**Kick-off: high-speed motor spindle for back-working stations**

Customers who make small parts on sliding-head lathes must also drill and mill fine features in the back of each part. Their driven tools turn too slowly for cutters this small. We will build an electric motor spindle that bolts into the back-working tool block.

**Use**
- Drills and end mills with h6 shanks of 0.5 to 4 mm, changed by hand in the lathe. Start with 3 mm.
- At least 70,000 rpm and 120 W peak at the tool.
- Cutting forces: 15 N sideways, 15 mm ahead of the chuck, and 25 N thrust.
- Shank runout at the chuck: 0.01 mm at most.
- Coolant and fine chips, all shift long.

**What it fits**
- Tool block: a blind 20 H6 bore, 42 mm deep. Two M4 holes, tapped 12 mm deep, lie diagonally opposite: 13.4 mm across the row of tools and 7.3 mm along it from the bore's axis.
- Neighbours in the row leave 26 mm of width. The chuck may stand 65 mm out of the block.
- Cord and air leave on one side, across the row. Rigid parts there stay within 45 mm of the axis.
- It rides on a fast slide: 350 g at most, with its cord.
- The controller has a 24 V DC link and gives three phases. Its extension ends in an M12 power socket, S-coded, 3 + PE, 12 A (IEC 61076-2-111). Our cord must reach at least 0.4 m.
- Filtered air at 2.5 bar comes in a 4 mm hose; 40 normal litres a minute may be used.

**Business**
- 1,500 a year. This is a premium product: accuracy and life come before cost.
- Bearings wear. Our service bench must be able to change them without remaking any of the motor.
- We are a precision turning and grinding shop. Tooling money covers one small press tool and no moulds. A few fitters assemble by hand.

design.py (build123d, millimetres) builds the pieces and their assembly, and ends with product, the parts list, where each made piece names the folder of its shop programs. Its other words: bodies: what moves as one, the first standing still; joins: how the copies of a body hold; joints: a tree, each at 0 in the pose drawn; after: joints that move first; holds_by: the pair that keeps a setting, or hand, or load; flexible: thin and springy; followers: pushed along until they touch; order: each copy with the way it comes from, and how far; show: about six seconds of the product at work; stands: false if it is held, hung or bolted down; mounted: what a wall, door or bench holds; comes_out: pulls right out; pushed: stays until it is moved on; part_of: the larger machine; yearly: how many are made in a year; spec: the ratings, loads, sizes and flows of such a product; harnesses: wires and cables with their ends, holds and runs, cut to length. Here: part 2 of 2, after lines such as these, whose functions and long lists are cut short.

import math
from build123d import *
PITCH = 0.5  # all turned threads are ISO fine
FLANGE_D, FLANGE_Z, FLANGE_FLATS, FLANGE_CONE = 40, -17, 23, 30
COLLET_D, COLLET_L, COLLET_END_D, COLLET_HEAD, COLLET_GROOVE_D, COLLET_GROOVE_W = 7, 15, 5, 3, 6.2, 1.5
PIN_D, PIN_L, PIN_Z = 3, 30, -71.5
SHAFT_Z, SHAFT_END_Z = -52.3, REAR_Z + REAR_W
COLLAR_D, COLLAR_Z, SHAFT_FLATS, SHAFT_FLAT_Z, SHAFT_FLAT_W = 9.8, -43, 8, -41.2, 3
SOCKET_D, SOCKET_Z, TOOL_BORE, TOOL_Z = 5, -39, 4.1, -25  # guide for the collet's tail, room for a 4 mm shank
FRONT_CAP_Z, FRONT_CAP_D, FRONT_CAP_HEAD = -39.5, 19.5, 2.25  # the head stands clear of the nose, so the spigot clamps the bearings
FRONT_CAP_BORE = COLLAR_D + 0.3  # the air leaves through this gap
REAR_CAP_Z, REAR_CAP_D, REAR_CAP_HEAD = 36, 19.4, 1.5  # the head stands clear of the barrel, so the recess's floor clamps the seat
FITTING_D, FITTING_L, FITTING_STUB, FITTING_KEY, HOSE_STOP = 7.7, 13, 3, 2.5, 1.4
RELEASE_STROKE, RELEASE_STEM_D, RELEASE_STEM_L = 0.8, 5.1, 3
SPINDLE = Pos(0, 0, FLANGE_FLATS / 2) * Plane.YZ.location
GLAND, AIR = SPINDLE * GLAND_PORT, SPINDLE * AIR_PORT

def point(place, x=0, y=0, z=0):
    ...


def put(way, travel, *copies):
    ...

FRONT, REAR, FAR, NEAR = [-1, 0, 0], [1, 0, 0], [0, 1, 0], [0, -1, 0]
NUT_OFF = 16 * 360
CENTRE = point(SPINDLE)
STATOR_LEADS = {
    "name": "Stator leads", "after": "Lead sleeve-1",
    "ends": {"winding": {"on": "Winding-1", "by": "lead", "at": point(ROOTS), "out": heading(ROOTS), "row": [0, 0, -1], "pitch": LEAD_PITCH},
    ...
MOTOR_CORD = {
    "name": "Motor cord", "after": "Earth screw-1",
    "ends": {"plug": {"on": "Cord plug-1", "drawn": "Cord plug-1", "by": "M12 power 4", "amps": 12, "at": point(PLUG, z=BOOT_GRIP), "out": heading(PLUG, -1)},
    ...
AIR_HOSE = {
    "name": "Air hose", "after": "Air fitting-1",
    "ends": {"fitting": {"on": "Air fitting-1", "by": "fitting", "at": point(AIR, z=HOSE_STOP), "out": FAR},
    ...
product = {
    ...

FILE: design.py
    "joins": [
        ["Stator core-1", "Housing-1", "glue"],  # wicked into the six lands once the core is seated, so the air grooves stay open
        ["Liner-1", "Stator core-1", "glue"], ["Winding-1", "Liner-1", "glue"],  # held by the impregnating resin
        ["Lead sleeve-1", "Housing-1", "glue"],
        *[[copy, "Shaft-1", "press"] for copy in ("Front bearing inner ring-1", "Front bearing inner ring-2", "Rear bearing inner ring-1")],
        *[[copy, other, "glue"] for copy in ("Balance ring-1", "Magnet-1", "Balance ring-2") for other in ("Shaft-1", "Magnet sleeve-1")],
        ["Lock ring-1", "Shaft-1", "glue"], ["Gland nut-1", "Gland body-1", "glue"],
        *[[copy, "Housing-1", "glue"] for copy in ("Front cap-1", "Rear cap-1", "Gland body-1")],
    ],
    "joints": [
        {"name": "spin", "type": "hinge", "on": "housing", "moves": "rotor", "at": CENTRE, "axis": FRONT},
        {"name": "nut", "type": "screw", "on": "rotor", "moves": "nut", "at": point(SPINDLE, z=SHAFT_Z), "axis": FRONT, "pitch": PITCH, "range": [0, NUT_OFF], "comes_out": True},
        {"name": "collet", "type": "slide", "on": "rotor", "moves": "collet", "at": point(SPINDLE, z=SHAFT_Z), "axis": FRONT, "range": [-0.05, COLLET_L], "comes_out": True,
         "holds_by": ["Collet nut-1", "Collet-1"]},
        # The collet is drawn closed on the shank; its fingers spring open once the nut has drawn it off the taper
        {"name": "tool", "type": "slide", "on": "collet", "moves": "tool", "at": point(SPINDLE, z=SHAFT_Z), "axis": FRONT, "range": [PIN_Z + PIN_L - TOOL_Z, 16], "comes_out": True,
         "after": {"nut": 360}, "holds_by": ["Collet-1", "Test pin-1"]},
        {"name": "hose release", "type": "slide", "on": "housing", "moves": "collar", "at": point(AIR, z=FITTING_L), "axis": FAR, "range": [-RELEASE_STROKE, 0]},
    ],
    "followers": [{"joint": "collet", "between": ["Collet-1", "Collet nut-1"], "pushed": True}],
    "harnesses": [STATOR_LEADS, MOTOR_CORD, AIR_HOSE],
    "order": [  # threaded pieces are screwed in, not pushed
        {"group": "stator", "steps": [{"put": ["Winding-1"]}, put(REAR, 40, "Liner-1"), put(REAR, 40, "Stator core-1")]},
        {"group": "cartridge", "steps": [  # the rotor is bonded and balanced before any bearing goes on
            {"put": ["Shaft-1"]},
            *[put(REAR, 60, copy) for copy in ("Balance ring-1", "Magnet-1", "Balance ring-2", "Magnet sleeve-1")],
            put(REAR, 70, "Front bearing outer ring-1", "Front bearing inner ring-1"),
            put(REAR, 70, "Inner spacer-1"),
            put(REAR, 70, "Outer spacer-1"),
            put(REAR, 70, "Front bearing outer ring-2", "Front bearing inner ring-2"),
            put(REAR, 60, "Lock ring-1"),
            put(REAR, 10, "Rear bearing outer ring-1", "Rear bearing inner ring-1")]},
        {"group": "cap", "steps": [{"put": ["Rear cap-1"]}, put(FRONT, 10, "Cap O-ring-1")]},
        {"group": "gland nut", "steps": [{"put": ["Gland nut-1"]}, put(FAR, 10, "Cord O-ring-1")]},
        {"group": "chuck", "steps": [{"put": ["Collet nut-1"]}, put(REAR, 15, "Collet-1")]},
        {"put": ["Housing-1"]},
        put(REAR, 55, "@stator"),  # its leads go ahead of it, and are drawn out through the gland's port
        put(FAR, 15, "Lead sleeve-1"),
        put(FRONT, 25, "Bearing guard-1"),
        put(FAR, 15, "Earth washer-1"),
        put(FAR, 15, "Earth tag-1", "Cord plug-1", "Plug coupling-1"),  # the cord comes with the gland threaded on and the tag soldered
        put(FAR, 15, "Earth screw-1"),  # the cord is held aside for the key
        put(FAR, 15, "Splice-1", "Splice-2", "Splice-3", "Screen sleeve-1"),  # the cord's end is brought over the port
        *[put(FAR, 15, copy) for copy in ("Gland body-1", "Cord clamp-1", "@gland nut")],  # down the cord, which is held against turning
        put(FRONT, 75, "@cartridge"),
        put(FRONT, 25, "Front cap-1"),
        *[put(REAR, 15, copy) for copy in ("Rear seat-1", "Preload shim-1", "Wave spring-1", "Preload shim-2", "@cap")],
        put(FAR, 25, "Air fitting-1", "Release collar-1"),
        *[put(FRONT, 20, copy) for copy in ("@chuck", "Test pin-1")],
    ],
    "show": [
        {"move": {"nut": 720}, "seconds": 0.9}, {"move": {"tool": 16}, "seconds": 0.7},
        {"move": {"tool": 0}, "seconds": 0.7}, {"move": {"nut": 0}, "seconds": 0.9},
        {"move": {"spin": 2880}, "seconds": 3, "steady": True},
    ],
    "stands": False,
    "mounted": ["Housing-1"],  # by two M4 x 25 bolts into the lathe's tool block, which are left off
    "spec": {
        # Three phases switched from 24 V DC by a controller that holds the fuse and the overload and air-pressure trips;
        # the watts are peak output at the shaft, and the grams include cord and plug
        "volts": 24, "watts": 140, "grams": 270, "size": [REAR_CAP_Z + REAR_CAP_HEAD - PIN_Z, None, FLANGE_FLATS],
        "mates": [["Housing-1", "20 h5 barrel"], ["Housing-1", "PCD 30.5"], ["Housing-1", "M5"], ["Air fitting-1", "push-in 4"], ["Collet-1", "3 h6 tool shank"]],
        "work": [{"drive": "spin", "by": "motor", "out": "spin", "travel": 360, "newtons": 16.7, "rated": 19.5}],  # N mm: 140 W at top speed, and the warm motor's peak
        "loads": [{"on": "Test pin-1", "newtons": 20, "way": FAR, "at": point(SPINDLE, z=PIN_Z)}, {"on": "Shaft-1", "newtons": 30, "way": REAR},
                  {"joint": "spin", "newton_metres": 0.017}, {"in": "Housing-1", "bar": 2.5}],
        "flows": [{"of": "air", "bar": 2.5, "in": point(AIR, z=1), "out": point(SPINDLE, x=(COLLAR_D + FRONT_CAP_BORE) / 4, z=FRONT_CAP_Z + 0.5)}],
    },
}
